**UV-C disinfection robot for operating rooms**

**Who and why**
- Small hospitals and clinics must disinfect an operating room between cases, with nobody inside. One person steers the robot by phone.
- We build 20 a year, each to a single hospital's order. Spares must be ordinary trade items. The hospital's technician changes lamps and batteries with hand tools.

**The light**
- 180 W of UV-C lamp power, shining all round from 0.25 to 0.95 m above the floor.
- Three hours on battery with the lamps lit.

**Moving about**
- At least 0.25 m/s, and ramps of 1:12.
- A 4 mm floor strip under one wheel must not cost it its drive.
- It passes the 400 mm gap beside an operating table with 15 mm to spare on each side.
- No taller than 1.25 m.
- No heavier than 30 kg, with holds for two people to lift it into a van.
- A level push of 25 N at its highest point, from any side, must not tip it.

**Safety and surroundings**
- UV-C harms eyes and skin. The lamps go out when someone moves nearby or opens the door, without relying on software.
- It never drives with the lamps lit.
- Nothing may be screwed or glued to the room. Door frames are steel.
- Outer surfaces are wiped with disinfectant every day.

**Cost**
- At most €2,500 for parts and work, with no tooling that a year's 20 robots can't pay back.

**The maker**
- A general workshop for metal, plastics and electronics. Suppliers nearby do casting, moulding, forming, machining, sheet work, printing, coating and circuit boards.

## Design

**What the gap and the push leave for the base**

1. **Stance.** I allow 23 kg, or 226 N. For a push of 25 N at about 1.12 m, every tipping line must lie 25 x 1,123 / 226 = 124 mm from the centre of mass. The gap allows 370 mm over everything. The base is 480 x 360 at its lower edge, and the sensor domes bring the width to 365. Its walls lean in by 15 degrees.

**Light from knee to chest**

2. **Lamps.** Six 30 W T8 tubes, 894.6 mm long, give 180 W and are a trade item. Tubes of 1,200 mm on this base would pass the 1.25 m limit. Twelve 15 W tubes in two tiers would need twice the holders and put a dark band halfway up. The six stand on a 150 mm circle, with glass from 0.18 to 1.04 m.

3. **Tower.** A polished stainless tube, 76.2 x 1.2, stands inside the ring and carries a milled aluminium star at each end. It throws back part of the light that falls on it. A 28 N push at its top bends it about 0.2 mm (F L³ / 3EI). The holders stand 0.9 mm further apart than the tubes are long.

**Four wheels that all stay down**

4. **Rear wheels.** A single castor on the centreline brings the tipping line to 68 mm: 14 N, which fails. Two swivel castors with 50 mm wheels and 18 mm of trail sweep a 44 mm radius. Inside the skirt's 17 mm lower flange their contact can swing in to 100 mm from the centreline, which gives 24 N and also fails. Omni wheels have no trail, so they stand at 150 mm and stay there. At the point of tipping backward each carries 113 N, against a rating of 15 kg.

5. **Rocking beam.** Four wheels on a rigid base would let a floor strip unload a driven wheel. The omni wheels therefore sit on a beam that rocks 1 degree each way. Over the driven track of 280 mm that takes up 4.9 mm. More travel would let the tower lean further. The beam is a steel bar because its 1.7 kg, 175 mm behind the tower, helps against tipping forward.

**Driving slowly, without a brake**

6. **Drives.** Each 100 mm wheel has a planetary gear motor of 1.4 N m at 60 rpm: 0.31 m/s, and 2 x 1.4 / 0.05 = 56 N together. A 1:12 ramp asks for 19 N plus some 7 N of rolling drag. Climbing a 4 mm strip takes 60 N x 19.6 mm = 1.2 N m at one wheel. The gearbox's bearings take 160 N radially, and a wheel carries 60 N standing and 120 N at the point of tipping sideways, so I add no outer bearing. The wheel's middle stands 26 mm out from the motor's face, and the motor's maker has to confirm the load there. The motors lie end to end with 8 mm between them. Relays short them when the stop button is pressed, the lamps are called, the robot is disarmed or the power is off. Left free when disarmed, they would barely hold it on a ramp: 1:12 pulls with 19 N, and about 20 N moves it. A sprung switch on the deck opens the short while a hand holds it, so that the robot can be pushed.

**Three hours inside 30 kg**

7. **Batteries.** Lamps at 200 W, drives at 30 and boards at 5 add up to 235 W, or 705 Wh in three hours. That holds some reserve, since lamps and drives never run at once. Lead-acid at some 35 Wh/kg would weigh 20 kg alone and break the limit. Two lithium-ion packs of 25.2 V 15 Ah hold 756 Wh, about 720 after the charging diodes' drop. They stand low on each side of the tower. Each drops out on its own tray after four screws, and its plug stays on a strap above it.

**Keeping people out of the light**

8. **Interlocks.** Motion sensors look out of all four walls and the top. A door sender sits on the steel frame by two magnets. A relay circuit on the control board switches on either lamps or wheels, never both, and motion or an open door drops the lamps. A key switch blocks the lamps, and a stop button on the deck cuts lamps and drive.

**A tower that comes off**

9. **Load path and leads.** The 1.52 mm deck is too thin to hold a tower, so a folded bridge carries the foot down to the floor plate and spans the three ballasts. Two guide pins find the bridge before a 24-pole and a 5-pole connector mate. Twenty-four PTFE wires serve the twelve holders. The top sensor's and buzzer's cores run apart from them in a PVC conduit. Two lifting bars stand on the deck, screwed through it into the end walls' top flanges, and are gripped at 0.24 m. The centre of mass lies at (18 x 0.07 + 5 x 0.61) / 23 = 0.19 m. Hand holds in the end walls would lie 0.08 m below it, and the robot could roll over between its lifters. Half its weight, 113 N, at the middle of a bar stresses the steel to some 100 MPa, of 235.

**Making 20 a year**

- **Sheet steel:** floor plate 2.66, skirt 1.21, deck and fuse cover 1.52, bridge, trays and straps 1.9, the beam's seat and the lifting bars 3.04. All are laser cut, all but the floor plate and fuse cover are bent, and they are powder coated or zinc plated. A formed plastic shell would need a mould and couldn't take the lifting load so simply.
- **Laser-cut plate:** aluminium foot plate, stainless column flanges and top cover.
- **Milled aluminium:** motor blocks and lamp stars, whose seats and channels are cut from plate.
- **Turned:** stainless wheel hubs with a broached keyway, acetal bushes, sensor post.
- **Sawn:** the beam from flat bar, the column from tube.
- **Printed PETG:** wheel hoods, castor wells, sensor cradles, vent cups, gauge pod. A €3,000 mould for one of them would add €150 to each robot, so the cost aim settles this.
- **Cut sheet:** silicone and rubber gaskets, battery mats and pads.
- **Bought:** lamps, holders, ballasts, motors, wheels, packs, relays, switches, sensors, connectors and fasteners. The control and power boards are our own.

**Assembly and service**

1. Weld the seat and battery straps into the floor plate, then press in its nuts and studs.
2. Pin the beam into its seat, then add the omni wheels and their wells.
3. Build each drive on the bench, screw it down and hood it.
4. Fit driver, relays, ballasts, bridge and control board.
5. Weld and equip the skirt, lower it and screw it from below. Add the deck and its lifting bars.
6. Build the tower, lower it on its pins and bolt it.
7. Lift in the packs, then turn each tube a quarter turn into its holders.

Lamps change without tools. For a pack, the robot goes up on two trestles, with the trays free between them.

**Check against the brief**

- **Light, 180 W from 0.25 to 0.95 m:** met, 0.18 to 1.04 m. The dose in a room is to be measured.
- **Three hours:** met with new packs: 720 / 205 = 3.5 h with the lamps lit and the drives off. Ageing eats into that margin: three hours take 615 Wh, so packs that have lost 15% miss them. The buyer must say whether they may be replaced at that point, or larger ones must be found.
- **Steering by phone:** a Bluetooth module with an outside antenna. Its range is to be tested.
- **Speed:** met, 0.31 m/s against 0.25.
- **Ramp 1:12:** the motors have the force. Grip on a wet floor is to be tested.
- **4 mm strip:** the beam takes up 4.9 mm. Climbing it is to be tested.
- **Gap and height:** met, 365 of 370 mm wide and 1,123 of 1,250 mm high.
- **30 kg, lifted by two:** 23 kg by estimate, with a lifting bar at each end. To be weighed. The bars are gripped at 0.24 m, above the centre of mass at 0.19 m and below the light's 0.25 m, so the robot hangs upright. The lift is to be tested.
- **25 N push:** 226 x 141 / 1,123 = 28 N sideways, the worst direction. To be tested, since the centre of mass is an estimate.
- **Lamps out on motion or an open door, never lit while driving:** to be tested in each room. That this needs no software isn't shown yet: the control board's circuit must be drawn so that sensors, door receiver and relays act without its processor.
- **Nothing fixed to the room:** met by the magnets.
- **Daily wiping:** to be tested. The end walls are vented, so it must not be hosed.
- **Trade spares, hand tools:** met for lamps. Missed for the packs, which four screws release but which are made up to order from standard cells, and for our own two circuit boards. Before release the packs must become a catalogue type, whose fit in bay and plug and whose three hours are to be checked, and the buyer must say whether a spare of each board with every robot will do.
- **€2,500:** not costed. Printing and stock drives serve it. Parts and hours must be priced before release.

Weak spots that stay open: a side push of about 14 N leans the tower 1 degree, some 20 mm at the top, until the beam meets its stop; the buyer is to be asked whether that sway will do. There is no parking brake: shorted motors only slow the robot, so it must not be parked on a slope. As it has to use ramps, each drive needs a spring-applied brake, for which room must be found, unless the buyer agrees to a ban on stopping there. With the sprung switch held, it takes about 20 N to push by hand, and should be pushed low down, at a lifting bar. The model doesn't have these changes for release yet: it still has the made-to-order packs, and drives without brakes.

design.py (build123d, millimetres) builds the pieces and their assembly, and ends with product, the parts list, where each made piece names the folder of its shop programs. Its other words: bodies: what moves as one, the first standing still; joins: how the copies of a body hold; joints: a tree, each at 0 in the pose drawn; holds_by: the pair that keeps a setting, or hand, or load; loose: taken away before the rest moves; stops: copies that meet at the end of a range; rolls: how it runs on the floor; cables: drawn only; order: each copy with the way it comes from, and how far; show: about six seconds of the product at work; along: threaded on before the wire is fixed; yearly: how many are made in a year; spec: the ratings, loads, sizes and flows of such a product; drives: what moves each axis. Part 1 of 3:

FILE: design.py
"""UV-C disinfection robot: six bare tubes round a polished column, on a base with two driven wheels and two castors."""
from math import cos, radians, sin, sqrt, tan

from build123d import *


# Sheet gauges, and the inside radius that the brake gives each
T_THIN, T_DECK, T_FLOOR, T_SEAT, T_PLATE = 1.21, 1.52, 1.9, 3.04, 4.76
T_BASE = 2.66  # the floor plate, which carries the overhung wheels beside its battery bays
RADIUS = {T_THIN: 1.3, T_DECK: 2, T_FLOOR: 2, T_SEAT: 3.5}
EDGE_BREAK = 0.2  # brushed on the cut edges of deck, skirt and floor plate, which are too large to tumble
SQUARE_HOLES = 25  # round holes up to this size keep square edges

# Fasteners
CLEAR = {3: 3.4, 4: 4.5, 5: 5.5}
LOOSE = {4: 5, 5: 7}  # where a screw meets a welded or much-bent piece
CLINCH = {4: (5.4, 7.9, 2), 5: (6.4, 8.7, 2)}  # hole, body, height
PITCH = {3: 0.5, 4: 0.7, 5: 0.8}
RIVET_HOLE, RIVET_L = 6, 8.5  # M4 rivet nut
STANDOFF_D, STANDOFF_L = 4.2, 10
PILOT_D, PILOT_DEPTH = 2.5, 10  # for 2.9 tapping screws in printed pieces
SINK_D = 9  # countersink for ISO 10642 M4
LEAD_IN = 0.5
WALL = 2  # of printed pieces

# Base
BASE_L, BASE_W = 480, 360
FLOOR, DECK = 28, 135  # upper faces, above the ground
LEAN = 15
LIP = 17  # the skirt's inward flanges
TAB_L, TAB_H, TAB_GAP = 66, 35, 0.6
DECK_PITCH_X, DECK_PITCH_Y, DECK_INSET = 120, 140, 11
FLOOR_INSET, FLOOR_SCREW_INSET = 3, 10
FLOOR_SCREWS_X, FLOOR_SCREWS_Y = (-200, -75, 75, 200), (-110, 110)
STOP_AT, TOGGLE_AT, PUSH_AT = (180, 125), (45, -126), (150, -126)
PANEL_HOLE = 22.3  # IEC 60947-5-1 panel hole
M6_HOLE, M8_HOLE = 6.4, 8.4  # for threaded bushes
DOME_Z, DOME_D, SENSOR_STUDS = 63, 23, 42
SENSOR_L, SENSOR_W, SENSOR_T, CRADLE_T = 32, 24, 4.8, 7
SLOT_Z, SLOT_L, SLOT_H, SLIT_H, CUP_STUDS = 98, 90, 22, 8, 108  # two vent slits within SLOT_H, too low for fingers
CUP_DEPTH, CUP_BEVEL, BROW_T = 48, 17, 3
LIFT_Z, LIFT_W = 240, 20  # the lifting bars' underside, above the centre of mass, and their width
POD_X, POD_Z, POD_L, POD_H, POD_DEPTH, POD_SCREWS = -98, 116, 92, 27, 17, 78
GAUGE_L, GAUGE_H, GAUGE_SCREWS = 44, 14, 54
JACK_Y, JACK_Z = -44, 72
TETHER_T, TETHER_L = 0.8, 22  # the charge socket's cap
SWITCH_Y, PANEL_Z = -70, 66  # in the left wall
FUSE_L, FUSE_H, FUSE_SCREWS, FUSE_LAP = 32, 26, 50, 6  # the fuses' window in the left wall, and its cover
BUFFER_D, BUFFER_H, BUFFER_STUD, BUFFER_PITCH, BUFFER_Z = 15, 15, 10, 64, 42  # the left wall leads, and these stand 10 ahead of its sensor
ANTENNAS_X, ANTENNA_Z = (-130, -88), 115  # in the rear wall
LOCK_X, LOCK_Z, LOCK_D, LOCK_DEPTH = 128, 106, 16, 26  # the lamps' key switch in the rear wall
SENDER_X, SENDER_Z = 68, 98  # where the door sender travels on the rear wall
MAGNET_D, MAGNET_T, MAGNET_PITCH = 12, 3, 36  # in the door sender's foot

# Drives
AXLE_X, TRACK, WHEEL_D, WHEEL_W, RIM_D, WEB = -132, 280, 100, 25, 84, 6
MOTOR_Y, MOTOR_D, MOTOR_L, MOTOR_PILOT, MOTOR_PCD = 114, 42, 110, 25, 35
SHAFT_D, SHAFT_L, KEY_W, KEY_TOP, KEYWAY = 8, 20, 3, 5.2, 5.4  # key DIN 6885 3 x 3
BLOCK_T, BLOCK_W, BLOCK_R, BLOCK_FOOT, BLOCK_SCREWS = 10, 64, 23, 14, 48
BLOCK_TAP, DOWEL_D, DOWEL_DEPTH = 10, 4, 6
HUB_START, HUB_BOSS, HUB_FLANGE, HUB_FLANGE_T, HUB_SPIGOT, HUB_PCD, HUB_SET = 4, 20, 40, 6, 16, 28, 13.5
TYRE_ROOM, HOOD_RIB, HOOD_SCREWS = 2.5, 7, 115

# Castors: omni wheels at the right wall's corners, whose contact with the floor doesn't swing inward
CASTOR_X, CASTOR_Y, CASTOR_D, CASTOR_W, CASTOR_RIM = 175, 150, 80, 19, 77.6
ROLLERS, ROLLER_D, ROLLER_L, ROLLER_PIN, ROLLER_PLAY = 6, 10, 23, 2.5, 0.3  # in each of a wheel's two rows
SLEEVE_D, SLEEVE_L, CASTOR_HUB_D, CASTOR_HUB_W = 12, 20, 30, 14
AXLE_SCREW, AXLE_CORE, AXLE_TAP, AXLE_DRILL = 8, 6.8, 18, 22  # in each end of the beam
BEAM_W, BEAM_T = 50.8, 15.88  # steel bar, whose weight draws the centre of mass back from the driven axle
ROCK = 1  # the castors' beam rocks this far each way, so that both driven wheels stay loaded on an uneven floor
SEAT_SPAN, SEAT_W, SEAT_TAB, SEAT_TAB_PITCH = 58.2, 160, 12, 136
PIVOT_D, PIVOT_HOLE, CLIP_GROOVE, CLIP_T = 6, 6.1, 5, 0.7  # clip DIN 6799 5
BUSH_D, BUSH_L, BUSH_FLANGE, BUSH_FLANGE_T = 9, 12, 11, 3.3
WELL_PITCH, WELL_INSET, WELL_BOSS, WELL_WINDOW, WELL_RISE = 70, 20, 8, 52, 3  # the rise is room for the beam's rocking

# Equipment in the base
BRIDGE_L, BRIDGE_W, ARCH_H, TOE_W, TOE_L, TOE_SCREW = 128, 132, 44, 16, 18, 11
WINDOW_L, WINDOW_H, WINDOW_Z = 80, 20, 112
BATTERY_X, BATTERY_Y, BATTERY_L, BATTERY_W, BATTERY_H = 22, 109, 166, 78, 86  # 7 x 3 cells 21700, standing, under their protection board
BATTERY_PLAY, BATTERY_SOCKET, BATTERY_FUSE = 0.5, (-14, 0), (24, 0)  # the socket is off the middle, so that a pack goes in one way only
DOCK_L, DOCK_W, DOCK_H, DOCK_STUDS, DOCK_LEADS = 22, 12, 10, 36, 12  # the plug on each strap
DOCK_FLOAT, DOCK_DEPTH, DOCK_FLANGE = 1.5, 8, 2  # the tray's lips are in the bay 4 before its nose meets the pack
FUSE_BLADE, FUSE_WELL = (2.8, 0.8, 7, 8.1), 9.5  # mini blade fuse ISO 8820-3: width, thickness, length, pitch
MAT_T, PAD_T, PAD_FITTED, PAD_L, PAD_PITCH, STRAP_W = 2, 3, 2, 36, 120, 30
TRAY_LIP, TRAY_SCREWS = 14, (186, 34)
BALLAST_X, BALLAST_L, BALLAST_W, BALLAST_H, BALLAST_PITCH, BALLAST_SCREWS, TERMINAL_X = 22, 220, 30, 28, 32, 208, 82
BOARD_AT, BOARD_L, BOARD_W, BOARD_T, BOARD_CORNER, SPACER_L = (-121, 0), 90, 136, 1.6, 3, 50
BOARD_SCREWS = [(x, y) for x in (-39, 23) for y in (-62, 0, 62)]  # the spacers stand on each side of the motors
DRIVER_AT, DRIVER_L, DRIVER_W, DRIVER_SCREWS = (-186, 0), 40, 60, (32, 52)
POWER_Y, POWER_Z, POWER_L, POWER_W, POWER_T, POWER_DEPTH = 98, 70, 96, 56, 2, 20  # the power board, behind the left wall
POWER_SCREWS = [(x, y) for x in (-43, 43) for y in (-22, 14)]
FUSES_AT, FUSE_PITCH = (20, -8), 14  # on the power board
RELAYS_AT = [(-180, -78), (-92, -78)]  # main, lamps
RELAY_BODY, RELAY_H, BLADE, RESISTOR_H = (0, -20), 34, (6.3, 0.8, 8), 22  # blade DIN 46244
RELAY_BLADES = {30: (-6, -6), 87: (6, 6), 86: (-6, 6), 85: (6, -6)}  # DIN 72552: supply, output, and the coil's plus and minus
FLOOR_EARTHS = [((96, -57), 0), ((-92, 100), 270), ((96, 57), 0)]  # stud and its lug's heading: for tower, skirt, deck
WALL_EARTH_X, WALL_EARTH_Z, DECK_EARTH_AT, LUG_T, LUG_L = -73, 105, (76, 0), 0.8, 16

# Tower
LAMPS, LAMP_PCD, LAMP_D, LAMP_L, CAP_L = 6, 150, 26, 894.6, 14
PIN_D, PIN_L, PIN_PITCH = 2.4, 7.1, 12.7  # G13 cap
STAR_D, LOBE_W, ROOT_R, STAR_T, STAR_ROUND = 194, 38, 8, 16, 3
HOLDER_D, HOLDER_H, HOLDER_SEAT, HOLDER_SCREWS = 28, 12, 4.8, 21
GASKET_T, GASKET_FITTED, GASKET_PORT = 1, 0.8, 6.5  # under each holder
CHANNEL_W, CHANNEL_DEPTH, PORT_D, PORT_R, CABLE_HOLE = 12, 9, 9, 67, 40
COLUMN_D, COLUMN_WALL, COLUMN_L, COLUMN_SEAT = 76.2, 1.2, 915.5, 2  # the holders stand 0.9 wider than the longest tube
COLUMN_PLAY, HOLDER_PLAY = 0.5, 0.2
FLANGE_T, FLANGE_PCD, FLANGE_BORE, COUNTERBORE_D, COUNTERBORE_H = 6.35, 61, 46, 10, 8
COVER_PCD, COVER_TAP = 81, 9
FOOT_D, FOOT_PCD, DECK_HOLE = 134, 105, 90
SEAL_BORE, SEAL_D, SEAL_T = 80, 88, 2  # the foot's gasket
LOCATOR_D, LOCATOR_L, LOCATOR_NOSE, LOCATOR_STUD, LOCATOR_R = 8, 26, 8, 8.5, 55
GUIDE_D, GUIDE_T, GUIDE_FITTED = 50, 2, 1.7  # the rubber disc that grips the leads at each end of the column
LEAD_D, LEAD_PITCH, LEAD_R = 2, 2.2, 6  # a pair of lamp wires
SIGNAL_D, SIGNAL_ASIDE = 2.5, 4  # the leads of top sensor and buzzer
CONDUIT_D, CONDUIT_BORE, CONDUIT_PLAY, SIGNAL_HOLE = 8, 6, 0.3, 8.5  # it lines the signal lead's way from star to star: bedded in the lower flange, free to grow in the upper
POCKET_L, POCKET_W, POCKET_DEPTH, POCKET_SLOT = 16, 10, 11, 7  # where that lead fans out at each end
TOP_SOCKET, TOP_SOCKET_R, TOP_PLUG_NOSE, TOP_PLUG_L = (4.5, 7.5, 8.5), 25, 3.5, 3  # the connector under the top cover
PLUG_NOSE, PLUG_FRAME_T, SOCKET_H = 14, 1.5, 26  # the tower's two connectors
LAMP_PLUG, SIGNAL_PLUG = (36, 26, 49), (16, 9, 25)  # length, width, pitch of the screws
LAMP_STUDS, SIGNAL_STUDS = 72, 46
POST_NECK, POST_D, POST_H, POST_STEM, POST_SEAT, POST_SEAT_H, POST_BORE = 14, 22, 26, 6, 12, 10, 4.5
POST_FLARE = (6, 16)
BUZZER_D, BUZZER_H, BUZZER_R, BUZZER_SCREWS = 27, 15, 60, 18
BUZZER_LEAD, BUZZER_BUSH = (0, -SIGNAL_ASIDE), 4.8  # the moulded outlet that takes its lead through the cover

# Worked out from the sizes above
SIN, COS, TAN = sin(radians(LEAN)), cos(radians(LEAN)), tan(radians(LEAN))
UNDER_FLOOR, UNDER_DECK, AXLE = FLOOR - T_BASE, DECK - T_DECK, WHEEL_D / 2
DECK_SHRINK = (DECK - FLOOR) * TAN - (T_DECK + TAB_GAP) / COS
DECK_L, DECK_W = BASE_L - 2 * DECK_SHRINK, BASE_W - 2 * DECK_SHRINK
DECK_SCREW_X, DECK_SCREW_Y = round(DECK_L / 2 - DECK_INSET), round(DECK_W / 2 - DECK_INSET)
DECK_SCREWS = [(k * DECK_PITCH_X, s * DECK_SCREW_Y) for s in (-1, 1) for k in (-1, 0, 1)] + [(s * DECK_SCREW_X, k * DECK_PITCH_Y / 2) for s in (-1, 1) for k in (-1, 1)]
FLOOR_SCREWS = [(x, s * (BASE_W / 2 - FLOOR_SCREW_INSET)) for s in (-1, 1) for x in FLOOR_SCREWS_X] + [(s * (BASE_L / 2 - FLOOR_SCREW_INSET), y) for s in (-1, 1) for y in FLOOR_SCREWS_Y]
BLOCK_BASE = FLOOR - AXLE
HUB_FACE = TRACK / 2 - WEB / 2 - MOTOR_Y
HUB_END = HUB_FACE + WEB + 1
PIVOT_Z, BEAM_L = CASTOR_D / 2, 2 * (CASTOR_Y + CASTOR_HUB_W / 2 - SLEEVE_L)
CASTOR_ROOM, ROLLER_R = CASTOR_W + 2 * TYRE_ROOM, (CASTOR_D - ROLLER_D) / 2
SEAT_H = (BEAM_T / 2 + SEAT_W / 2 * sin(radians(ROCK))) / cos(radians(ROCK))  # from the pivot to the seat's web, whose edges stop the beam
PIVOT_GRIP = SEAT_SPAN + 2 * T_SEAT + 0.4
BAY_L, BAY_W = (size + 2 * (BATTERY_PLAY + T_FLOOR) for size in (BATTERY_L, BATTERY_W))
BATTERY_Z = UNDER_FLOOR + MAT_T
STRAP_H = MAT_T + BATTERY_H + PAD_FITTED
BOARD_Z, DRIVER_Z = FLOOR + SPACER_L, UNDER_FLOOR + STANDOFF_L
STAR_Z = DECK + T_PLATE
COLUMN_Z = STAR_Z + STAR_T - COLUMN_SEAT
STAR_TOP = COLUMN_Z + COLUMN_L + STAR_T - COLUMN_SEAT
CONDUIT_L = STAR_TOP - STAR_Z - 2 * POCKET_DEPTH
COVER_TOP, UNDER_BRIDGE = STAR_TOP + T_FLOOR, UNDER_DECK - T_FLOOR
HOLDER_BACK = STAR_T - HOLDER_SEAT + GASKET_FITTED
GUIDE_Z = STAR_T - COLUMN_SEAT - GUIDE_FITTED
LAMP_Z = STAR_Z + HOLDER_BACK + HOLDER_H
LOBES = [k * 360 / LAMPS for k in range(LAMPS)]
BETWEEN = 180 / LAMPS
POST_LOBE, BUZZER_LOBE = LOBES[3], LOBES[1]


def polar(r, angle):
    return r * cos(radians(angle)), r * sin(radians(angle))


def circle_of(pcd, count, start=0):
    return [polar(pcd / 2, start + k * 360 / count) for k in range(count)]


def grid(pitch_x, pitch_y, at=(0, 0)):
    return [(at[0] + i * pitch_x / 2, at[1] + j * pitch_y / 2) for i in (-1, 1) for j in (-1, 1)]


def pair(pitch, at=(0, 0)):
    return [(at[0] + i * pitch / 2, at[1]) for i in (-1, 1)]


def turned(spot, angle):
    return tuple(Vector(*spot).rotate(Axis.Z, angle))[:2]


def slope(z):
    """Distance up a skirt wall to the height z."""
    return (z - FLOOR) / COS


def setback(t, angle=90):
    """From a bend's outer corner to where its radius begins."""
    return (RADIUS[t] + t) * tan(radians(angle / 2))


TOWER_SCREWS = circle_of(FOOT_PCD, LAMPS, BETWEEN)
COVER_SCREWS = circle_of(COVER_PCD, LAMPS, BETWEEN)
FLANGE_SCREWS = circle_of(FLANGE_PCD, LAMPS, BETWEEN)
SIGNAL_AT = FLANGE_SCREWS.pop(4)  # the signal lead runs through the column here, apart from the lamps' wires
HOLDER_BOLTS = [turned((LAMP_PCD / 2, s * HOLDER_SCREWS / 2), angle) for angle in LOBES for s in (-1, 1)]
LOCATORS = [polar(LOCATOR_R, LOBES[k]) for k in (1, -1)]  # off the middle, so that the tower goes on one way only
PLUG_BOLTS = pair(LAMP_PLUG[2]) + pair(SIGNAL_PLUG[2], SIGNAL_AT)
SOCKET_BOLTS = pair(LAMP_STUDS) + pair(SIGNAL_STUDS, SIGNAL_AT)
CASTORS_AT = [(CASTOR_X, s * CASTOR_Y) for s in (1, -1)]
WELL_SCREWS = pair(WELL_PITCH, (0, -WELL_INSET))
WELL_BOLTS = [(x + s * u, y + s * v) for s, (x, y) in zip((1, -1), CASTORS_AT) for u, v in WELL_SCREWS]
ROLLER_PLACES = [Rot(0, 0, (k + row / 2) * 360 / ROLLERS) * Pos(0, -ROLLER_R, (0.5 - row) * (CASTOR_W - ROLLER_D)) * Rot(0, 90, 0) for row in (0, 1) for k in range(ROLLERS)]
MOTOR_SCREWS = circle_of(MOTOR_PCD, 4, 45)
WHEEL_SCREWS = circle_of(HUB_PCD, 4, 45)
WHEELS_AT = [(AXLE_X, s * TRACK / 2) for s in (1, -1)]
BLOCKS_AT = [(AXLE_X, s * (MOTOR_Y + BLOCK_T / 2)) for s in (1, -1)]
BLOCK_BOLTS = [spot for at in BLOCKS_AT for spot in pair(BLOCK_SCREWS, at)]
HOOD_BOLTS = [spot for at in WHEELS_AT for spot in pair(HOOD_SCREWS, at)]
BRIDGE_SCREWS = grid(BRIDGE_L + 2 * TOE_SCREW, BRIDGE_W - TOE_W)
BAYS = [(BATTERY_X, s * BATTERY_Y) for s in (1, -1)]
TRAY_BOLTS = [spot for at in BAYS for spot in grid(*TRAY_SCREWS, at)]
DOCK_BOLTS = pair(DOCK_STUDS, BATTERY_SOCKET)
BALLASTS_AT = [(BALLAST_X, k * BALLAST_PITCH) for k in (-1, 0, 1)]
BALLAST_BOLTS = [spot for at in BALLASTS_AT for spot in pair(BALLAST_SCREWS, at)]
FLOOR_NUTS = BRIDGE_SCREWS + BALLAST_BOLTS + RELAYS_AT
SPACERS = [(BOARD_AT[0] + x, BOARD_AT[1] + y) for x, y in BOARD_SCREWS]
STANDOFFS = grid(*DRIVER_SCREWS, DRIVER_AT)
POWER_STANDOFFS = [(x - POWER_Y, y + slope(POWER_Z)) for x, y in POWER_SCREWS]  # these three lie on the left wall
FUSE_WINDOW = (FUSES_AT[0] - POWER_Y, FUSES_AT[1] + slope(POWER_Z))
BUFFERS = pair(BUFFER_PITCH, (0, slope(BUFFER_Z)))

# The control board's sockets: reference: (x, y, JST series, poles) on the board. Only those with the same pin-out share a series and a pole count.
SOCKETS = {
    "J1": (-38, -52, "XH", 2), "J6": (35, -52, "XH", 2), "J18": (35, -62, "XH", 4), "J7": (34, 42, "XH", 5), "J12": (-22, 62, "XH", 6), "J13": (-22, -62, "XH", 6),
    "J8": (8, -62, "XH", 3), "J9": (35, 52, "XH", 3), "J10": (8, 62, "XH", 3), "J11": (-38, 52, "XH", 3),
    "J14": (-6, 62, "XA", 2), "J15": (-6, -62, "XA", 2), "J4": (2, -52, "XA", 3), "J5": (17, -52, "XA", 4), "J3": (39, 18, "XA", 6),
    "J17": (39, -13, "PH", 2), "J2": (35, 62, "PH", 3), "J16": (8, 52, "PH", 6),
}
POLE_PITCH = {"XH": 2.5, "XA": 2.5, "PH": 2}
RADIOS = {"A2": (-14, 32, 38), "A3": (8, 38, 24)}  # Bluetooth module, and the door sender's receiver: (x, y, height)
# The power board's sockets open at its upper edge: reference: (x, y, from the minus pin to the plus pin)
POWER_SOCKETS = {"J1": (-30, 11.5, 7.2), "J2": (-2, 11.5, 7.2), "J3": (16, 19, -7.2), "J4": (-16, 13, 3.96), "J5": (30, 18.5, 2.5)}


# ---------------------------------------------------------------- features

LOW = (Align.CENTER, Align.CENTER, Align.MIN)
CUT = Mode.SUBTRACT


def rod(d, z0, z1, spots=((0, 0),), mode=Mode.ADD):
    """Upright cylinders."""
    with Locations(*[(x, y, z0) for x, y in spots]):
        Cylinder(d / 2, z1 - z0, align=LOW, mode=mode)


def slab(length, width, z0, z1, spots=((0, 0),), mode=Mode.ADD):
    """Upright boxes."""
    with Locations(*[(x, y, z0) for x, y in spots]):
        Box(length, width, z1 - z0, align=LOW, mode=mode)


def lathe(*profile, at=(Location(),), mode=Mode.ADD):
    """A profile of (radius, z) revolved about z."""
    with BuildPart(mode=Mode.PRIVATE) as body:
        with BuildSketch(Plane.XZ):
            with BuildLine():
                Polyline(*profile, close=True)
            make_face()
        revolve(axis=Axis.Z)
    add([place * body.part for place in at], mode=mode)


def blind(d, depth, core, drilled, at):
    """Tapped or reamed blind holes with their drill's point, going in along -z of each place."""
    lathe((0, 0), (d / 2, 0), (d / 2, -depth), (core / 2, -depth), (core / 2, -drilled), (0, -drilled - 0.3 * core), at=at, mode=CUT)


def break_edges(flat, size, root=False):
    """Chamfers a flat's outline and openings on both faces; size 0 leaves it as cut. Small round holes stay square, and so does a flange's root."""
    if size:
        chamfer(flat.edges().filter_by(Plane.XY).filter_by(lambda e: 2 * e.radius > SQUARE_HOLES if e.is_closed else not root or e.center().Y > size), size)


def flange(origin, along, spans, angle, outline, t, on=Plane.XY, edge=0):
    """Folds a flange from an edge of a sheet that lies from z = 0 to t on the plane `on`.
    The edge runs through origin, with the sheet on its right; a positive angle folds up. Gives the flange's plane."""
    root = Plane(on.from_local_coords((*origin, 0)), on.x_dir * along[0] + on.y_dir * along[1], on.z_dir)
    hinge = Axis(root.from_local_coords((0, 0, t + RADIUS[t] if angle > 0 else -RADIUS[t])), root.x_dir * (1 if angle > 0 else -1))
    for a, b in spans:
        section = Face(Wire.make_polygon([root.from_local_coords(p) for p in ((a, 0, 0), (b, 0, 0), (b, 0, t), (a, 0, t))]))
        revolve(section, hinge, abs(angle))
        if edge:  # the sheet runs into the bend at its full thickness
            extrude(section, amount=edge, dir=-root.y_dir)
    turn = Axis((0, 0, 0), hinge.direction)
    plane = Plane(hinge.position + (root.origin - hinge.position).rotate(turn, abs(angle)), root.x_dir, root.z_dir.rotate(turn, abs(angle)))
    with BuildPart(mode=Mode.PRIVATE) as leaf:
        extrude(outline.faces(), amount=t, dir=(0, 0, 1))
        break_edges(leaf, edge, root=True)
    add(plane * leaf.part)
    return plane


def tongue(width, length, holes=(), d=0, corner=3):
    """A plain flange's outline, with its free corners rounded."""
    with BuildSketch(mode=Mode.PRIVATE) as outline:
        Rectangle(width, length, align=(Align.CENTER, Align.MIN))
        fillet(outline.vertices().group_by(Axis.Y)[-1], corner)
        if holes:
            with Locations(*holes):
                Circle(d / 2, mode=CUT)
    return outline.sketch


# ---------------------------------------------------------------- skirt and deck

def wall_place(turn):
    """The middle of a skirt wall's lower outer corner: x along it, y up its slope, z outward."""
    return Rot(0, 0, turn) * Location(Plane((0, -(BASE_L if turn % 180 else BASE_W) / 2, FLOOR), (1, 0, 0), (0, -COS, SIN)))


FRONT, RIGHT, REAR, LEFT = (wall_place(turn) for turn in (0, 90, 180, 270))


def skirt_wall(long, holes, edge, slot=False, window=None):
    """A sloped wall with a flange at top and bottom. The long walls lap over the short ones' ends at the welded hips."""
    t = T_THIN
    half = (BASE_L if long else BASE_W) / 2
    reach = half - (0.4 if long else t / COS + 0.05)
    low, high = setback(t, 90 + LEAN), slope(UNDER_DECK) - setback(t, 90 - LEAN)
    across = (BASE_W if long else BASE_L) / 2
    upper = (DECK_L if long else DECK_W) / 2 - TAB_L - 1
    top_row = across - (UNDER_DECK - FLOOR) * TAN - setback(t, 90 - LEAN) - (DECK_SCREW_Y if long else DECK_SCREW_X)
    lower, lip = half - 5, LIP - low
    inner = Plane.XY.offset(-t)
    with BuildPart() as wall:
        with BuildSketch(inner):
            Polygon((-reach + low * SIN, low), (reach - low * SIN, low), (reach - high * SIN, high), (-reach + high * SIN, high), align=None)
            dome = (0, slope(DOME_Z))
            for x, y, d in [(*dome, DOME_D + 0.6), *[(x, dome[1], 3) for x, _ in pair(SENSOR_STUDS)], *holes]:
                with Locations((x, y)):
                    Circle(d / 2, mode=CUT)
            if slot:
                with Locations((0, slope(SLOT_Z))):
                    with Locations(*[(0, s * (SLOT_H - SLIT_H) / 2) for s in (-1, 1)]):
                        SlotOverall(SLOT_L, SLIT_H, mode=CUT)
                    with Locations(*pair(CUP_STUDS)):
                        Circle(3 / 2, mode=CUT)
            if window:
                with Locations(window):
                    RectangleRounded(FUSE_L, FUSE_H, 2, mode=CUT)
        extrude(amount=t)
        break_edges(wall, edge)
        top_holes = [(k * DECK_PITCH_X, top_row) for k in (-1, 0, 1)] if long else [(x, top_row) for x, _ in pair(DECK_PITCH_Y)]
        flange((0, high), (1, 0), [(-upper, upper)], LEAN - 90, tongue(2 * upper, LIP - 1, top_holes, CLINCH[4][0]), t, inner, edge)
        with BuildSketch(mode=Mode.PRIVATE) as foot:
            Polygon((-lower, 0), (lower, 0), (lower - lip, lip), (lip - lower, lip), align=None)
            with Locations(*[(x, FLOOR_SCREW_INSET - low) for x in (FLOOR_SCREWS_X if long else FLOOR_SCREWS_Y)]):
                Circle(RIVET_HOLE / 2, mode=CUT)
        flange((0, low), (-1, 0), [(-lower, lower)], -90 - LEAN, foot.sketch, t, inner, edge)
    return wall.part


def make_front_wall(edge=EDGE_BREAK):
    return skirt_wall(True, [(POD_X, slope(POD_Z), 8), *[(POD_X + x, slope(POD_Z), CLEAR[3]) for x, _ in pair(POD_SCREWS)]], edge)


def make_rear_wall(edge=EDGE_BREAK):
    return skirt_wall(True, [*[(-x, slope(ANTENNA_Z), M6_HOLE) for x in ANTENNAS_X], (-LOCK_X, slope(LOCK_Z), LOCK_D + 0.3), (-WALL_EARTH_X, slope(WALL_EARTH_Z), 4)], edge)


def make_right_wall(edge=EDGE_BREAK):
    return skirt_wall(False, [(JACK_Y, slope(JACK_Z), M8_HOLE)], edge, slot=True)


def make_left_wall(edge=EDGE_BREAK):
    holes = [(*spot, d) for spots, d in (([(-SWITCH_Y, slope(PANEL_Z))], PANEL_HOLE), (pair(FUSE_SCREWS, FUSE_WINDOW), CLINCH[4][0]), (POWER_STANDOFFS, STANDOFF_D), (BUFFERS, CLEAR[4])) for spot in spots]
    return skirt_wall(False, holes, edge, slot=True, window=FUSE_WINDOW)


def make_fuse_cover():
    """A steel plate over the fuses' window. It bears on the wall all round, and the fuses stand behind the wall."""
    with BuildPart() as cover:
        with BuildSketch():
            RectangleRounded(FUSE_SCREWS + 14, FUSE_H + 2 * FUSE_LAP, 4)
            with Locations(*pair(FUSE_SCREWS)):
                Circle(CLEAR[4] / 2, mode=CUT)
        extrude(amount=T_DECK)
    return cover.part


def make_deck(edge=EDGE_BREAK):
    """The lid, with a tab folded down over the skirt on each side of each corner."""
    t, angle = T_DECK, 90 - LEAN
    back = setback(t, angle)
    with BuildPart() as deck:
        with BuildSketch():
            Rectangle(DECK_L - 2 * back, DECK_W - 2 * back)
            for spots, d in ((DECK_SCREWS, LOOSE[4]), (TOWER_SCREWS, LOOSE[5]), ([(0, 0)], DECK_HOLE), (LOCATORS, LOCATOR_D + 2),
                             ([STOP_AT], PANEL_HOLE), ([TOGGLE_AT, PUSH_AT], M6_HOLE), ([DECK_EARTH_AT], 4)):
                with Locations(*spots):
                    Circle(d / 2, mode=CUT)
        extrude(amount=t)
        break_edges(deck, edge)
        for (x, y), length, width in (((1, 0), DECK_L, DECK_W), ((-1, 0), DECK_L, DECK_W), ((0, 1), DECK_W, DECK_L), ((0, -1), DECK_W, DECK_L)):
            start, end, drop = length / 2 - TAB_L, length / 2 - back - 0.5, TAB_H - back
            hip = length / 2 + TAB_H * SIN - t / COS - 0.25
            with BuildSketch(mode=Mode.PRIVATE) as tabs:
                Polygon((start, 0), (end, 0), (hip, drop), (start, drop), align=None)
                fillet(tabs.vertices().group_by(Axis.Y)[-1], 1.5)
                mirror(about=Plane.YZ)
            flange((-y * (width / 2 - back), x * (width / 2 - back)), (x, y), [(start, end), (-end, -start)], -angle, tabs.sketch, t, edge=edge)
    return deck.part


def make_sensor_cradle():
    """Holds a motion sensor's lens against the inside of its wall."""
    with BuildPart() as cradle:
        with BuildSketch():
            RectangleRounded(SENSOR_STUDS + 10, SENSOR_W + 4.4, 3)
        extrude(amount=-CRADLE_T)
        slab(SENSOR_L + 0.6, SENSOR_W + 0.6, -SENSOR_T, 0, mode=CUT)
        slab(SENSOR_L - 5, SENSOR_W - 3, -CRADLE_T, 0, mode=CUT)
        rod(CLEAR[3], -CRADLE_T, 0, pair(SENSOR_STUDS), CUT)
    return cradle.part


def make_lifting_bar():
    """Stands on the deck over an end wall, whose top flange takes its screws. The underside of its top is z = 0."""
    t, back = T_SEAT, setback(T_SEAT)
    half, leg = DECK_PITCH_Y / 2 - TOE_SCREW - back, LIFT_Z + t - DECK - 2 * back
    with BuildPart() as bar:
        with BuildSketch():
            Rectangle(2 * half, LIFT_W)
        extrude(amount=t)
        with BuildSketch(mode=Mode.PRIVATE) as side:
            Rectangle(LIFT_W, leg, align=(Align.CENTER, Align.MIN))
        for s in (-1, 1):
            wall = flange((s * half, 0), (0, -s), [(-LIFT_W / 2, LIFT_W / 2)], -90, side.sketch, t)
            foot = tongue(LIFT_W, TOE_L - RADIUS[t], [(0, TOE_SCREW - RADIUS[t])], LOOSE[4], 6)
            flange((0, leg), (1, 0), [(-LIFT_W / 2, LIFT_W / 2)], 90, foot, t, wall)
    return bar.part


def make_vent_cup():
    """A pocket behind an end wall's vent slits, with level floor and roof. It keeps splashes off the electrics, and a brow closes it above the slits."""
    low, roof = -SLOT_H / 2, (UNDER_DECK - T_THIN - SLOT_Z + T_THIN * SIN) / COS
    with BuildPart() as cup:
        with BuildSketch():
            SlotOverall(CUP_STUDS + 12, 14)
        extrude(amount=-3)
        for grow, mode in ((WALL, Mode.ADD), (0, CUT)):
            depth, bottom, top = CUP_DEPTH + grow, low - grow / COS, roof - (WALL - grow) / COS
            with BuildSketch(Plane.YZ) as section:
                Polygon((bottom, 0), (bottom + depth * TAN, -depth), (top + depth * TAN, -depth), (top, 0), align=None)
                chamfer(section.vertices().group_by(Axis.Y)[0], CUP_BEVEL + grow / 2)
                if grow:
                    chamfer(section.vertices().group_by(Axis.Y)[-1].sort_by(Axis.X)[-1], 2)  # clears the flange's bend
            extrude(amount=SLOT_L / 2 + grow, both=True, mode=mode)
        with BuildSketch(Plane.YZ):
            Polygon((SLOT_H / 2, 0), (SLOT_H / 2, -BROW_T), (roof - WALL / 2 + BROW_T * TAN, -BROW_T), (roof - WALL, 0), align=None)
        extrude(amount=SLOT_L / 2, both=True)
        slab(SLOT_L + 2 * WALL, 4, -34, -14, [(0, 7 * k) for k in (1, 2, 3, 4)], CUT)  # vents in both ends
        rod(CLEAR[3], -3, 0, pair(CUP_STUDS), CUT)
    return cup.part


def make_gauge_pod():
    """The battery gauge's housing; its roof lies level."""
    wall, low = 2, -POD_H / 2 - 2
    with BuildPart() as pod:
        with BuildSketch(Plane.YZ):
            Polygon((low, 0), (low + POD_H + POD_DEPTH * TAN, 0), (low + POD_H, POD_DEPTH), (low, POD_DEPTH), align=None)
        extrude(amount=POD_L / 2, both=True)
        fillet(pod.edges().filter_by(lambda e: abs(e.center().Z - POD_DEPTH / 2) < 1), 2)
        slab(POD_SCREWS - 10, POD_H - 2 * wall, 0, POD_DEPTH - wall, [(0, -2)], CUT)
        rod(6, POD_DEPTH - wall - 6, POD_DEPTH - wall, [(x, -2) for x, _ in pair(GAUGE_SCREWS)])
        rod(1.8, POD_DEPTH - wall - 6, POD_DEPTH - wall + 0.4, [(x, -2) for x, _ in pair(GAUGE_SCREWS)], CUT)
        slab(GAUGE_L + 0.6, GAUGE_H + 0.6, 0, POD_DEPTH, [(0, -2)], CUT)
        rod(2.4, 0, 11, pair(POD_SCREWS), CUT)
    return pod.part


# ---------------------------------------------------------------- chassis

def make_floor_plate(edge=EDGE_BREAK):
    with BuildPart() as plate:
        with BuildSketch():
            RectangleRounded(BASE_L - 2 * FLOOR_INSET, BASE_W - 2 * FLOOR_INSET, 6)
            with Locations(*WHEELS_AT):
                RectangleRounded(WHEEL_D, WHEEL_W + 2 * TYRE_ROOM, 4, mode=CUT)
            with Locations(*CASTORS_AT):
                RectangleRounded(CASTOR_D + TYRE_ROOM, CASTOR_ROOM, 4, mode=CUT)
            with Locations(*BAYS):
                RectangleRounded(BAY_L + 0.1, BAY_W + 0.8, 2, mode=CUT)
            with Locations(*grid(SEAT_SPAN + T_SEAT, SEAT_TAB_PITCH, (CASTOR_X, 0))):
                Rectangle(T_SEAT + 0.6, SEAT_TAB + 0.4, mode=CUT)
            for spots, d in ((FLOOR_SCREWS, LOOSE[4]), (BLOCK_BOLTS, CLEAR[5]), (BLOCKS_AT, DOWEL_D + 0.2), (FLOOR_NUTS + TRAY_BOLTS, CLINCH[4][0]),
                             (STANDOFFS, STANDOFF_D), ([spot for spot, _ in FLOOR_EARTHS], 4), (SPACERS + HOOD_BOLTS + WELL_BOLTS, CLEAR[3])):
                with Locations(*spots):
                    Circle(d / 2, mode=CUT)
        extrude(amount=T_BASE)
        break_edges(plate, edge)
    return plate.part


def make_fixed_seat():
    """Straddles the castors' beam and holds its pivot; its tabs stand in the floor plate. The underside of its web is z = 0."""
    t = T_SEAT
    half, leg = SEAT_SPAN / 2 - RADIUS[t], PIVOT_Z + SEAT_H - FLOOR - RADIUS[t]
    with BuildPart() as seat:
        with BuildSketch():
            Rectangle(2 * half, SEAT_W)
        extrude(amount=t)
        with BuildSketch(mode=Mode.PRIVATE) as side:
            Rectangle(SEAT_W, leg, align=(Align.CENTER, Align.MIN))
            with Locations(*pair(SEAT_TAB_PITCH, (0, leg))):
                Rectangle(SEAT_TAB, T_BASE, align=(Align.CENTER, Align.MIN))
            with Locations((0, SEAT_H - RADIUS[t])):
                Circle(PIVOT_HOLE / 2, mode=CUT)
        for s in (-1, 1):
            flange((s * half, 0), (0, -s), [(-SEAT_W / 2, SEAT_W / 2)], -90, side.sketch, t)
    return seat.part


def make_bridge():
    """Carries the tower's foot over the ballasts, down to the floor plate. The underside of its top is z = 0."""
    t, back = T_FLOOR, setback(T_FLOOR)
    half, leg = BRIDGE_L / 2 - back, UNDER_DECK - FLOOR - 2 * back
    with BuildPart() as bridge:
        with BuildSketch():
            Rectangle(2 * half, BRIDGE_W)
            for at, (_, width, screws) in (((0, 0), LAMP_PLUG), (SIGNAL_AT, SIGNAL_PLUG)):
                with Locations(at):
                    RectangleRounded(screws + 9, width + 3, 4, mode=CUT)
            for spots, d in ((TOWER_SCREWS, CLINCH[5][0]), (SOCKET_BOLTS, 3), (LOCATORS, LOCATOR_D + 0.4)):
                with Locations(*spots):
                    Circle(d / 2, mode=CUT)
        extrude(amount=t)
        with BuildSketch(mode=Mode.PRIVATE) as side:
            Rectangle(BRIDGE_W, leg, align=(Align.CENTER, Align.MIN))
            with Locations((0, UNDER_DECK - back - WINDOW_Z)):
                SlotOverall(WINDOW_L, WINDOW_H, mode=CUT)
            with Locations((0, leg)):
                RectangleRounded(BRIDGE_W - 2 * TOE_W, 2 * ARCH_H, 6, mode=CUT)
        for s in (-1, 1):
            wall = flange((s * half, 0), (0, -s), [(-BRIDGE_W / 2, BRIDGE_W / 2)], -90, side.sketch, t)
            for spot in pair(BRIDGE_W - TOE_W, (0, leg)):
                foot = tongue(TOE_W, TOE_L - RADIUS[t], [(0, TOE_SCREW - RADIUS[t])], LOOSE[4], 6)
                flange(spot, (1, 0), [(-TOE_W / 2, TOE_W / 2)], 90, foot, t, wall)
    return bridge.part


def make_battery_tray():
    """The hatch under a battery bay, on which the pack goes in and out; its lips stand up through the floor plate."""
    t = T_FLOOR
    half = BATTERY_W / 2 + BATTERY_PLAY - RADIUS[t]
    with BuildPart() as tray:
        with BuildSketch():
            RectangleRounded(BAY_L + 6, 2 * half, 3)
            RectangleRounded(TRAY_SCREWS[0] + 12, TRAY_SCREWS[1] + 14, 3)
            with Locations(*grid(*TRAY_SCREWS)):
                Circle(LOOSE[4] / 2, mode=CUT)
        extrude(amount=t)
        for s in (-1, 1):
            flange((0, s * half), (s, 0), [(-BATTERY_L / 2, BATTERY_L / 2)], 90, tongue(BATTERY_L, TRAY_LIP - setback(t)), t)
    return tray.part


def make_battery_strap():
    """Spans a battery bay from end to end, is welded into it, and carries the pack's plug. The underside of its top is z = 0."""
    t = T_FLOOR
    half = BAY_L / 2 - setback(t)
    with BuildPart() as strap:
        with BuildSketch():
            Rectangle(2 * half, STRAP_W)
            with Locations(BATTERY_SOCKET):
                RectangleRounded(DOCK_L + 0.8, DOCK_W + 0.8, 1, mode=CUT)
            with Locations(*DOCK_BOLTS):
                Circle(3 / 2, mode=CUT)
        extrude(amount=t)
        with BuildSketch(mode=Mode.PRIVATE) as side:
            Rectangle(STRAP_W, STRAP_H - RADIUS[t], align=(Align.CENTER, Align.MIN))
        for s in (-1, 1):
            flange((s * half, 0), (0, -s), [(-STRAP_W / 2, STRAP_W / 2)], -90, side.sketch, t)
    return strap.part


def make_battery_mat():
    with BuildPart() as mat:
        with BuildSketch():
            RectangleRounded(BATTERY_L - 4, BATTERY_W - 4, 4)
        extrude(amount=MAT_T)
    return mat.part


def make_strap_pad():
    """Foam that the pack squeezes by a third."""
    with BuildPart() as pad:
        with BuildSketch():
            RectangleRounded(PAD_L, STRAP_W, 3)
        extrude(amount=-PAD_T)
    return pad.part


def bare_board(length, width, t, screws):
    with BuildPart() as board:
        with BuildSketch():
            RectangleRounded(length, width, BOARD_CORNER)
            with Locations(*screws):
                Circle(3.2 / 2, mode=CUT)
        extrude(amount=t)
    return board.part


def make_control_board():
    return bare_board(BOARD_L, BOARD_W, BOARD_T, BOARD_SCREWS)


def make_power_board():
    return bare_board(POWER_L, POWER_W, POWER_T, POWER_SCREWS)


# ---------------------------------------------------------------- drives and castors

def block_outline():
    """The block stands on the floor plate, with the axle at the origin and y up."""
    corner = Vector(BLOCK_W / 2, BLOCK_BASE + BLOCK_FOOT)
    with BuildSketch(mode=Mode.PRIVATE) as outline:
        with BuildLine():
            touch = corner.normalized().rotate(Axis.Z, 90 - Vector(1, 0).get_angle(Vector(sqrt(corner.length ** 2 - BLOCK_R ** 2), BLOCK_R))) * BLOCK_R
            Polyline((-touch.X, touch.Y), (-corner.X, corner.Y), (-corner.X, BLOCK_BASE), (corner.X, BLOCK_BASE), corner, touch)
            ThreePointArc(touch, (0, BLOCK_R), (-touch.X, touch.Y))
        make_face()
    return outline.sketch


def make_motor_block():
    r = MOTOR_PILOT / 2
    under = [Pos(x, BLOCK_BASE, BLOCK_T / 2) * Rot(90, 0, 0) for x in (-BLOCK_SCREWS / 2, BLOCK_SCREWS / 2, 0)]
    with BuildPart() as block:
        extrude(block_outline(), amount=BLOCK_T, dir=(0, 0, 1))
        lathe((0, 0), (r + LEAD_IN, 0), (r, LEAD_IN), (r, BLOCK_T), (0, BLOCK_T), mode=CUT)
        rod(CLEAR[4], 0, BLOCK_T, MOTOR_SCREWS, CUT)
        blind(5, BLOCK_TAP, 5 - PITCH[5], BLOCK_TAP + 3, under[:2])
        lathe((0, 0), (DOWEL_D / 2, 0), (DOWEL_D / 2, -DOWEL_DEPTH), (0, -DOWEL_DEPTH - 0.3 * DOWEL_D), at=under[2:], mode=CUT)
    return block.part


def hub_profile():
    """(radius, z) from the motor's end to the wheel's spigot; z = 0 is the motor's face."""
    c, boss, rim, spigot, back = LEAD_IN, HUB_BOSS / 2, HUB_FLANGE / 2, (HUB_SPIGOT - 0.05) / 2, HUB_FACE - HUB_FLANGE_T
    return [(boss - c, HUB_START), (boss, HUB_START + c), (boss, back), (rim - c, back), (rim, back + c), (rim, HUB_FACE - c), (rim - c, HUB_FACE),
            (spigot, HUB_FACE), (spigot, HUB_END - c), (spigot - c, HUB_END)]


def make_wheel_hub():
    """The key carries the torque; the set screw bears on it, and keeps the hub against the shaft's collar."""
    bore = SHAFT_D / 2
    with BuildPart() as hub:
        lathe((bore, HUB_START + LEAD_IN), (bore + LEAD_IN, HUB_START), *hub_profile(), (bore, HUB_END))
        slab(KEYWAY, KEY_W, HUB_START, HUB_END, [(KEYWAY / 2, 0)], CUT)
        rod(4, HUB_FACE - HUB_FLANGE_T, HUB_FACE, WHEEL_SCREWS, CUT)
        with Locations(Pos(0, 0, HUB_SET) * Rot(0, 90, 0)):
            Cylinder(4 / 2, HUB_BOSS, align=LOW, mode=CUT)
    return hub.part


def make_wheel_hood():
    """Shuts a driven wheel off from the electrics. The origin is the wheel's middle, with y up."""
    r, half = WHEEL_D / 2 + TYRE_ROOM + 0.5, WHEEL_W / 2 + TYRE_ROOM + 0.5
    outer, corner = r + WALL, 1 - tan(radians(22.5))
    with BuildPart() as hood:
        for reach, top, bevel, width, mode in ((outer, outer, outer * corner, half + WALL, Mode.ADD),
                                               (outer + HOOD_RIB, outer, outer * corner + HOOD_RIB, HOOD_RIB / 2, Mode.ADD), (r, r, r * corner, half, CUT)):
            with BuildSketch() as side:
                with Locations((0, BLOCK_BASE)):
                    Rectangle(2 * reach, top - BLOCK_BASE, align=(Align.CENTER, Align.MIN))
                chamfer(side.vertices().group_by(Axis.Y)[-1], bevel)
            extrude(amount=width, both=True, mode=mode)
        with BuildSketch(Plane.XY.offset(-half)):
            add(block_outline())
            offset(amount=0.4, kind=Kind.INTERSECTION)
        extrude(amount=WALL, dir=(0, 0, -1), mode=CUT)
        with Locations(*[Pos(x, BLOCK_BASE) * Rot(-90, 0, 0) for x, _ in pair(HOOD_SCREWS)]):
            Cylinder(PILOT_D / 2, PILOT_DEPTH, align=LOW, mode=CUT)
    return hood.part


def make_castor_beam():
    """Carries a castor on each end, and rocks about x."""
    with BuildPart() as beam:
        Box(BEAM_W, BEAM_L, BEAM_T)
        Cylinder(BUSH_D / 2, BEAM_W, rotation=(0, 90, 0), mode=CUT)
        blind(AXLE_SCREW, AXLE_TAP, AXLE_CORE, AXLE_DRILL, [Pos(0, s * BEAM_L / 2) * Rot(-90 * s, 0, 0) for s in (1, -1)])
    return beam.part


def bush_profile():
    """(radius, z) from the nose to the flange's face; z = 0 lies against the beam."""
    c, r, rim = LEAD_IN, (BUSH_D + 0.06) / 2, BUSH_FLANGE / 2
    return [(r - c, -BUSH_L), (r, c - BUSH_L), (r, 0), (rim, 0), (rim, BUSH_FLANGE_T)]


def make_guide_bush():
    with BuildPart() as bush:
        lathe((PIVOT_HOLE / 2, -BUSH_L), *bush_profile(), (PIVOT_HOLE / 2, BUSH_FLANGE_T))
    return bush.part


def make_castor_well():
    """Shields the electrics from a castor. It straddles the beam toward -y, and is open toward the skirt. z = 0 stands on the floor plate."""
    r, half = CASTOR_D / 2 + TYRE_ROOM, CASTOR_ROOM / 2
    with BuildPart() as well:
        for reach, back, mode in ((r + WALL, half + WALL, Mode.ADD), (r, half, CUT)):
            with BuildSketch(Plane.XZ.offset(-CASTOR_W / 2)) as side:
                Rectangle(2 * reach, PIVOT_Z - FLOOR + WELL_RISE + reach, align=(Align.CENTER, Align.MIN))
                chamfer(side.vertices().group_by(Axis.Y)[-1], reach * (1 - tan(radians(22.5))))
            extrude(amount=CASTOR_W / 2 + back, mode=mode)
        rod(WELL_BOSS, 0, PILOT_DEPTH + WALL, WELL_SCREWS)
        slab(WELL_BOSS, WELL_INSET - half, 0, PILOT_DEPTH + WALL, pair(WELL_PITCH, (0, -(WELL_INSET + half) / 2)))
        slab(BEAM_W + 3, CASTOR_ROOM, 0, WELL_WINDOW - FLOOR, [(0, -half)], CUT)
        rod(PILOT_D, 0, PILOT_DEPTH, WELL_SCREWS, CUT)
    return well.part


# ---------------------------------------------------------------- tower

def star_outline():
    """Six round-ended lobes with rounded roots."""
    with BuildSketch(mode=Mode.PRIVATE) as star:
        for angle in LOBES[:LAMPS // 2]:
            SlotOverall(STAR_D, LOBE_W, rotation=angle)
        fillet(star.vertices().filter_by(lambda v: Vector(v).length < LOBE_W + 1), ROOT_R)
    return star.sketch

def make_lamp_star():
    """Carries six lamp holders on one face (z = STAR_T) and hides their leads in channels in the other."""
    holders = circle_of(LAMP_PCD, LAMPS)
    with BuildPart() as star:
        extrude(star_outline(), amount=STAR_T, dir=(0, 0, 1))
        fillet(star.edges().group_by(Axis.Z)[-1], STAR_ROUND)
        for d, depth, spots in ((COLUMN_D + COLUMN_PLAY, COLUMN_SEAT, [(0, 0)]), (HOLDER_D + HOLDER_PLAY, HOLDER_SEAT, holders)):
            lathe((0, -depth), (d / 2, -depth), (d / 2, -LEAD_IN), (d / 2 + LEAD_IN, 0), (0, 0), at=[Pos(x, y, STAR_T) for x, y in spots], mode=CUT)
        with BuildSketch():
            with PolarLocations(LAMP_PCD / 2, LAMPS):
                Circle(HOLDER_D / 2)
                Rectangle(LAMP_PCD / 2 - CHANNEL_W, CHANNEL_W, align=(Align.MAX, Align.CENTER))
        extrude(amount=CHANNEL_DEPTH, mode=CUT)
        with BuildSketch():  # the signal lead's pocket
            with Locations(SIGNAL_AT):
                SlotOverall(POCKET_L, POCKET_W)
                Rectangle(POCKET_SLOT, FLANGE_PCD / 2, align=(Align.CENTER, Align.MIN))
        extrude(amount=POCKET_DEPTH, mode=CUT)
        rod(CABLE_HOLE, 0, STAR_T, mode=CUT)
        rod(GUIDE_D, GUIDE_Z, STAR_T, mode=CUT)
        rod(SIGNAL_HOLE, 0, STAR_T, [SIGNAL_AT], CUT)
        rod(PORT_D, 0, STAR_T, circle_of(2 * PORT_R, LAMPS), CUT)
        rod(CLEAR[3], 0, STAR_T, HOLDER_BOLTS, CUT)
        rod(CLEAR[5], 0, STAR_T, FLANGE_SCREWS, CUT)
        rod(COUNTERBORE_D, 0, COUNTERBORE_H, FLANGE_SCREWS, CUT)
        blind(4, COVER_TAP, 4 - PITCH[4], COVER_TAP + 2.5, [Pos(x, y) * Rot(180, 0, 0) for x, y in COVER_SCREWS])
    return star.part


def make_foot_plate():
    """Closes the lower star, carries the tower's plugs and locating pins, and bolts the tower to the bridge between the lobes."""
    with BuildPart() as foot:
        with BuildSketch():
            add(star_outline())
            Circle(FOOT_D / 2)
            Circle(CABLE_HOLE / 2, mode=CUT)
            with Locations(*TOWER_SCREWS):
                Circle(CLEAR[5] / 2, mode=CUT)
            with Locations(SIGNAL_AT):  # over all the signal plug's poles
                RectangleRounded(POCKET_L, POCKET_SLOT, 2, mode=CUT)
            for spots, d in ((PLUG_BOLTS, 3), (LOCATORS, 5.3)):
                with Locations(*spots):
                    Circle(d / 2, mode=CUT)
        extrude(amount=T_PLATE)
        with Locations(*[Pos(x, y) * Rot(180, 0, 0) for x, y in COVER_SCREWS]):
            CounterSinkHole(CLEAR[4] / 2, SINK_D / 2, counter_sink_angle=90)
    return foot.part


def make_top_cover():
    with BuildPart() as cover:
        with BuildSketch():
            add(star_outline())
            with Locations(*COVER_SCREWS):
                Circle(CLEAR[4] / 2, mode=CUT)
            with Locations(polar(LAMP_PCD / 2, POST_LOBE)):
                Circle(M8_HOLE / 2, mode=CUT)
            with Locations(Pos(*polar(BUZZER_R, BUZZER_LOBE)) * Rot(0, 0, BUZZER_LOBE)):
                with Locations(*pair(BUZZER_SCREWS)):
                    Circle(CLEAR[3] / 2, mode=CUT)
                with Locations(BUZZER_LEAD):
                    Circle((BUZZER_BUSH + 0.4) / 2, mode=CUT)
        extrude(amount=T_FLOOR)
    return cover.part


def make_column():
    return make_ring(COLUMN_D - 2 * COLUMN_WALL, COLUMN_D, COLUMN_L)


def make_column_flange():
    with BuildPart() as ring:
        with BuildSketch():
            Circle(COLUMN_D / 2 - COLUMN_WALL - 0.2)
            Circle(FLANGE_BORE / 2, mode=CUT)
            with Locations(*FLANGE_SCREWS):
                Circle(5 / 2, mode=CUT)
            with Locations(SIGNAL_AT):
                Circle((CONDUIT_D + CONDUIT_PLAY) / 2, mode=CUT)
        extrude(amount=FLANGE_T)
    return ring.part


def make_lead_guide():
    """The column's flange clamps its rim. It grips the lamps' wires, and keeps them off the metal."""
    with BuildPart() as disc:
        with BuildSketch():
            Circle(GUIDE_D / 2 - 0.2)
            with PolarLocations(LEAD_R, LAMPS):
                SlotOverall(LEAD_PITCH + LEAD_D, LEAD_D, rotation=90, mode=CUT)
        extrude(amount=GUIDE_T)
    return disc.part


def make_holder_gasket():
    """Seals a holder's seat, and lines the port for its wires."""
    with BuildPart() as gasket:
        with BuildSketch():
            Circle(HOLDER_D / 2 - 0.2)
            with Locations((PORT_R + 1 - LAMP_PCD / 2, 0)):
                Circle(GASKET_PORT / 2, mode=CUT)
            with Locations((0, -HOLDER_SCREWS / 2), (0, HOLDER_SCREWS / 2)):
                Circle(CLEAR[3] / 2, mode=CUT)
        extrude(amount=GASKET_T)
    return gasket.part


def make_foot_gasket():
    """Lies in the deck's hole, squeezed between foot plate and bridge round both connectors."""
    return make_ring(SEAL_BORE, SEAL_D, SEAL_T)


def post_profile():
    """(radius, z) from the end of the M8 x 1 stem to the top; z = 0 stands on the cover."""
    neck, head = POST_NECK / 2, POST_D / 2
    return [(3.3, -POST_STEM), (4, 0.7 - POST_STEM), (4, -1.5), (3.3, -1.5), (3.3, 0), (neck, 0), (neck, POST_FLARE[0]), (head, POST_FLARE[1]), (head, POST_H - 2), (head - 2, POST_H)]


def make_sensor_post():
    seat = POST_H - POST_SEAT_H
    with BuildPart() as post:
        lathe((POST_BORE / 2, -POST_STEM), *post_profile(), (POST_SEAT / 2, POST_H), (POST_SEAT / 2, seat), (POST_BORE / 2, seat))
    return post.part


# ---------------------------------------------------------------- bought parts

def make_ring(bore, d, height):
    with BuildPart() as ring:
        with BuildSketch():
            Circle(d / 2)
            Circle(bore / 2, mode=CUT)
        extrude(amount=height)
    return ring.part


def hexagon(flats, z0, z1, mode=Mode.ADD):
    with BuildSketch(Plane.XY.offset(z0), mode=Mode.PRIVATE) as outline:
        RegularPolygon(flats / 2, 6, major_radius=False)
    extrude(outline.sketch, amount=z1 - z0, mode=mode)


def shank(d, length):
    return [(0, -length), (0.38 * d, -length), (d / 2, 0.12 * d - length)]


def make_button_screw(d, length):  # ISO 7380
    (head, key), high = {3: (5.7, 2), 4: (7.6, 2.5), 5: (9.5, 3), 8: (14, 5)}[d], 0.55 * d
    with BuildPart() as screw:
        with BuildSketch(Plane.XZ):
            with BuildLine():
                Polyline((0.4 * d, high), (0, high), *shank(d, length), (d / 2, 0), (head / 2, 0), (head / 2, 0.15 * high))
                RadiusArc((head / 2, 0.15 * high), (0.4 * d, high), -head / 1.8)
            make_face()
        revolve(axis=Axis.Z)
        hexagon(key, 0.35 * high, high, CUT)
    return screw.part


def make_cap_screw(d, length):  # ISO 4762
    head, key = {3: (5.5, 2.5), 4: (7, 3), 5: (8.5, 4)}[d]
    with BuildPart() as screw:
        lathe(*shank(d, length), (d / 2, 0), (head / 2, 0), (head / 2, 0.9 * d), (0.45 * head, d), (0, d))
        hexagon(key, 0.45 * d, d, CUT)
    return screw.part


def make_sunk_screw():  # ISO 10642 M4 x 12
    with BuildPart() as screw:
        lathe(*shank(4, 12), (2, -2.48), (4.48, 0), (0, 0))
        hexagon(2.5, -1.76, 0, CUT)
    return screw.part


def make_set_screw():  # ISO 4026 M4 x 5
    with BuildPart() as screw:
        lathe(*shank(4, 5), (2, 0), (0, 0))
        hexagon(2, -1.95, 0, CUT)
    return screw.part


def make_tapping_screw(d, length):
    with BuildPart() as screw:
        lathe((0, -length), (0.1 * d, -length), (d / 2, 0.8 * d - length), (d / 2, 0), (0.95 * d, 0), (0.95 * d, 0.48 * d), (0.62 * d, 0.83 * d), (0, 0.83 * d))
        slab(d, 0.25 * d, 0.4 * d, d, mode=CUT)
        slab(0.25 * d, d, 0.4 * d, d, mode=CUT)
    return screw.part


def make_stud(d, length):
    with BuildPart() as stud:
        lathe((0, 0), (d / 2, 0), (d / 2, length - 0.12 * d), (0.38 * d, length), (0, length))
    return stud.part


def make_dowel():  # ISO 2338 4 x 8
    with BuildPart() as pin:
        rod(DOWEL_D, 0, 8)
        chamfer(pin.edges().filter_by(GeomType.CIRCLE), 0.4)
    return pin.part


def make_nut(d, flats, height, collar=0):
    with BuildPart() as nut:
        hexagon(flats, 0, height)
        if collar:
            lathe((0, height), (0.47 * flats, height), (0.4 * flats, height + collar), (0, height + collar))
        rod(d, 0, height + collar, mode=CUT)
    return nut.part


def make_clinch_nut(d):
    hole, body, high = CLINCH[d]
    with BuildPart() as nut:
        lathe((d / 2, -0.9), (hole / 2, -0.9), (hole / 2, 0), (body / 2, 0), (body / 2, high), (d / 2, high))
    return nut.part


def make_rivet_nut():
    """As set in the skirt's flange; its thin head sinks flush into the sheet at z = 0, and isn't drawn."""
    r = RIVET_HOLE / 2
    with BuildPart() as nut:
        lathe((2.3, 0), (r, 0), (r, T_THIN), (r + 0.8, T_THIN), (r + 0.8, T_THIN + 1.4), (r, T_THIN + 1.4), (r, RIVET_L), (2, RIVET_L), (2, 3), (2.3, 3))
    return nut.part


def make_spacer():
    with BuildPart() as spacer:
        hexagon(5.5, 0, SPACER_L)
        rod(3, 0, 10, mode=CUT)
        rod(3, SPACER_L - 10, SPACER_L, mode=CUT)
    return spacer.part


def make_pivot_pin():
    """z = 0 lies under its head."""
    r, groove, end = PIVOT_D / 2 - 0.01, CLIP_GROOVE / 2, -PIVOT_GRIP - CLIP_T - 0.05
    with BuildPart() as pin:
        lathe((0, 2), (5, 2), (5, 0), (r, 0), (r, -PIVOT_GRIP), (groove, -PIVOT_GRIP), (groove, end), (r, end), (r, end - 1.5), (r - 1, end - 2.5), (0, end - 2.5))
    return pin.part


def make_pivot_clip():  # DIN 6799 5; it opens toward +x
    with BuildPart() as clip:
        add(make_ring(CLIP_GROOVE, 11, CLIP_T))
        slab(11, 4.1, 0, CLIP_T, [(5.5, 0)], CUT)
    return clip.part


def make_locating_pin():
    """Its shoulder is z = 0, under an M5 stud; the cross hole holds it while its nut is done up."""
    r = LOCATOR_D / 2
    with BuildPart() as pin:
        lathe((0, 0), (r, 0), (r, LOCATOR_NOSE - LOCATOR_L), (1, -LOCATOR_L), (0, -LOCATOR_L))
        add(make_stud(5, LOCATOR_STUD))
        with Locations(Pos(0, 0, -8) * Rot(90, 0, 0)):
            Cylinder(1.5, LOCATOR_D, mode=CUT)
    return pin.part


def make_grommet(length, width, t, wall, lip):
    """For a hole or slot of length x width in a sheet from z = 0 to t."""
    with BuildPart() as grommet:
        for grow, z0, z1, mode in ((0, 0, t, Mode.ADD), (lip, -1.2, 0, Mode.ADD), (lip, t, t + 1.2, Mode.ADD), (-wall, -1.2, t + 1.2, CUT)):
            with BuildSketch(Plane.XY.offset(z0)):
                if length > width:
                    SlotOverall(length + 2 * grow, width + 2 * grow)
                else:
                    Circle(width / 2 + grow)
            extrude(amount=z1 - z0, mode=mode)
    return grommet.part


def make_gear_motor():
    """Planetary gearbox, motor can and encoder cap, behind the face at z = 0."""
    r = MOTOR_D / 2
    with BuildPart() as motor:
        lathe((0, -MOTOR_L), (r - 3, -MOTOR_L), (r - 2, 1 - MOTOR_L), (r - 2, 14 - MOTOR_L), (r - 0.5, 14 - MOTOR_L), (r - 0.5, -48), (r - 2, -48), (r - 2, -46), (r, -46), (r, 0),
              (MOTOR_PILOT / 2 - 0.03, 0), (MOTOR_PILOT / 2 - 0.03, 2), (SHAFT_D / 2 + 0.05, 2), (SHAFT_D / 2 + 0.05, -12), (0, -12))
        rod(4, -8, 0, MOTOR_SCREWS, CUT)
    return motor.part
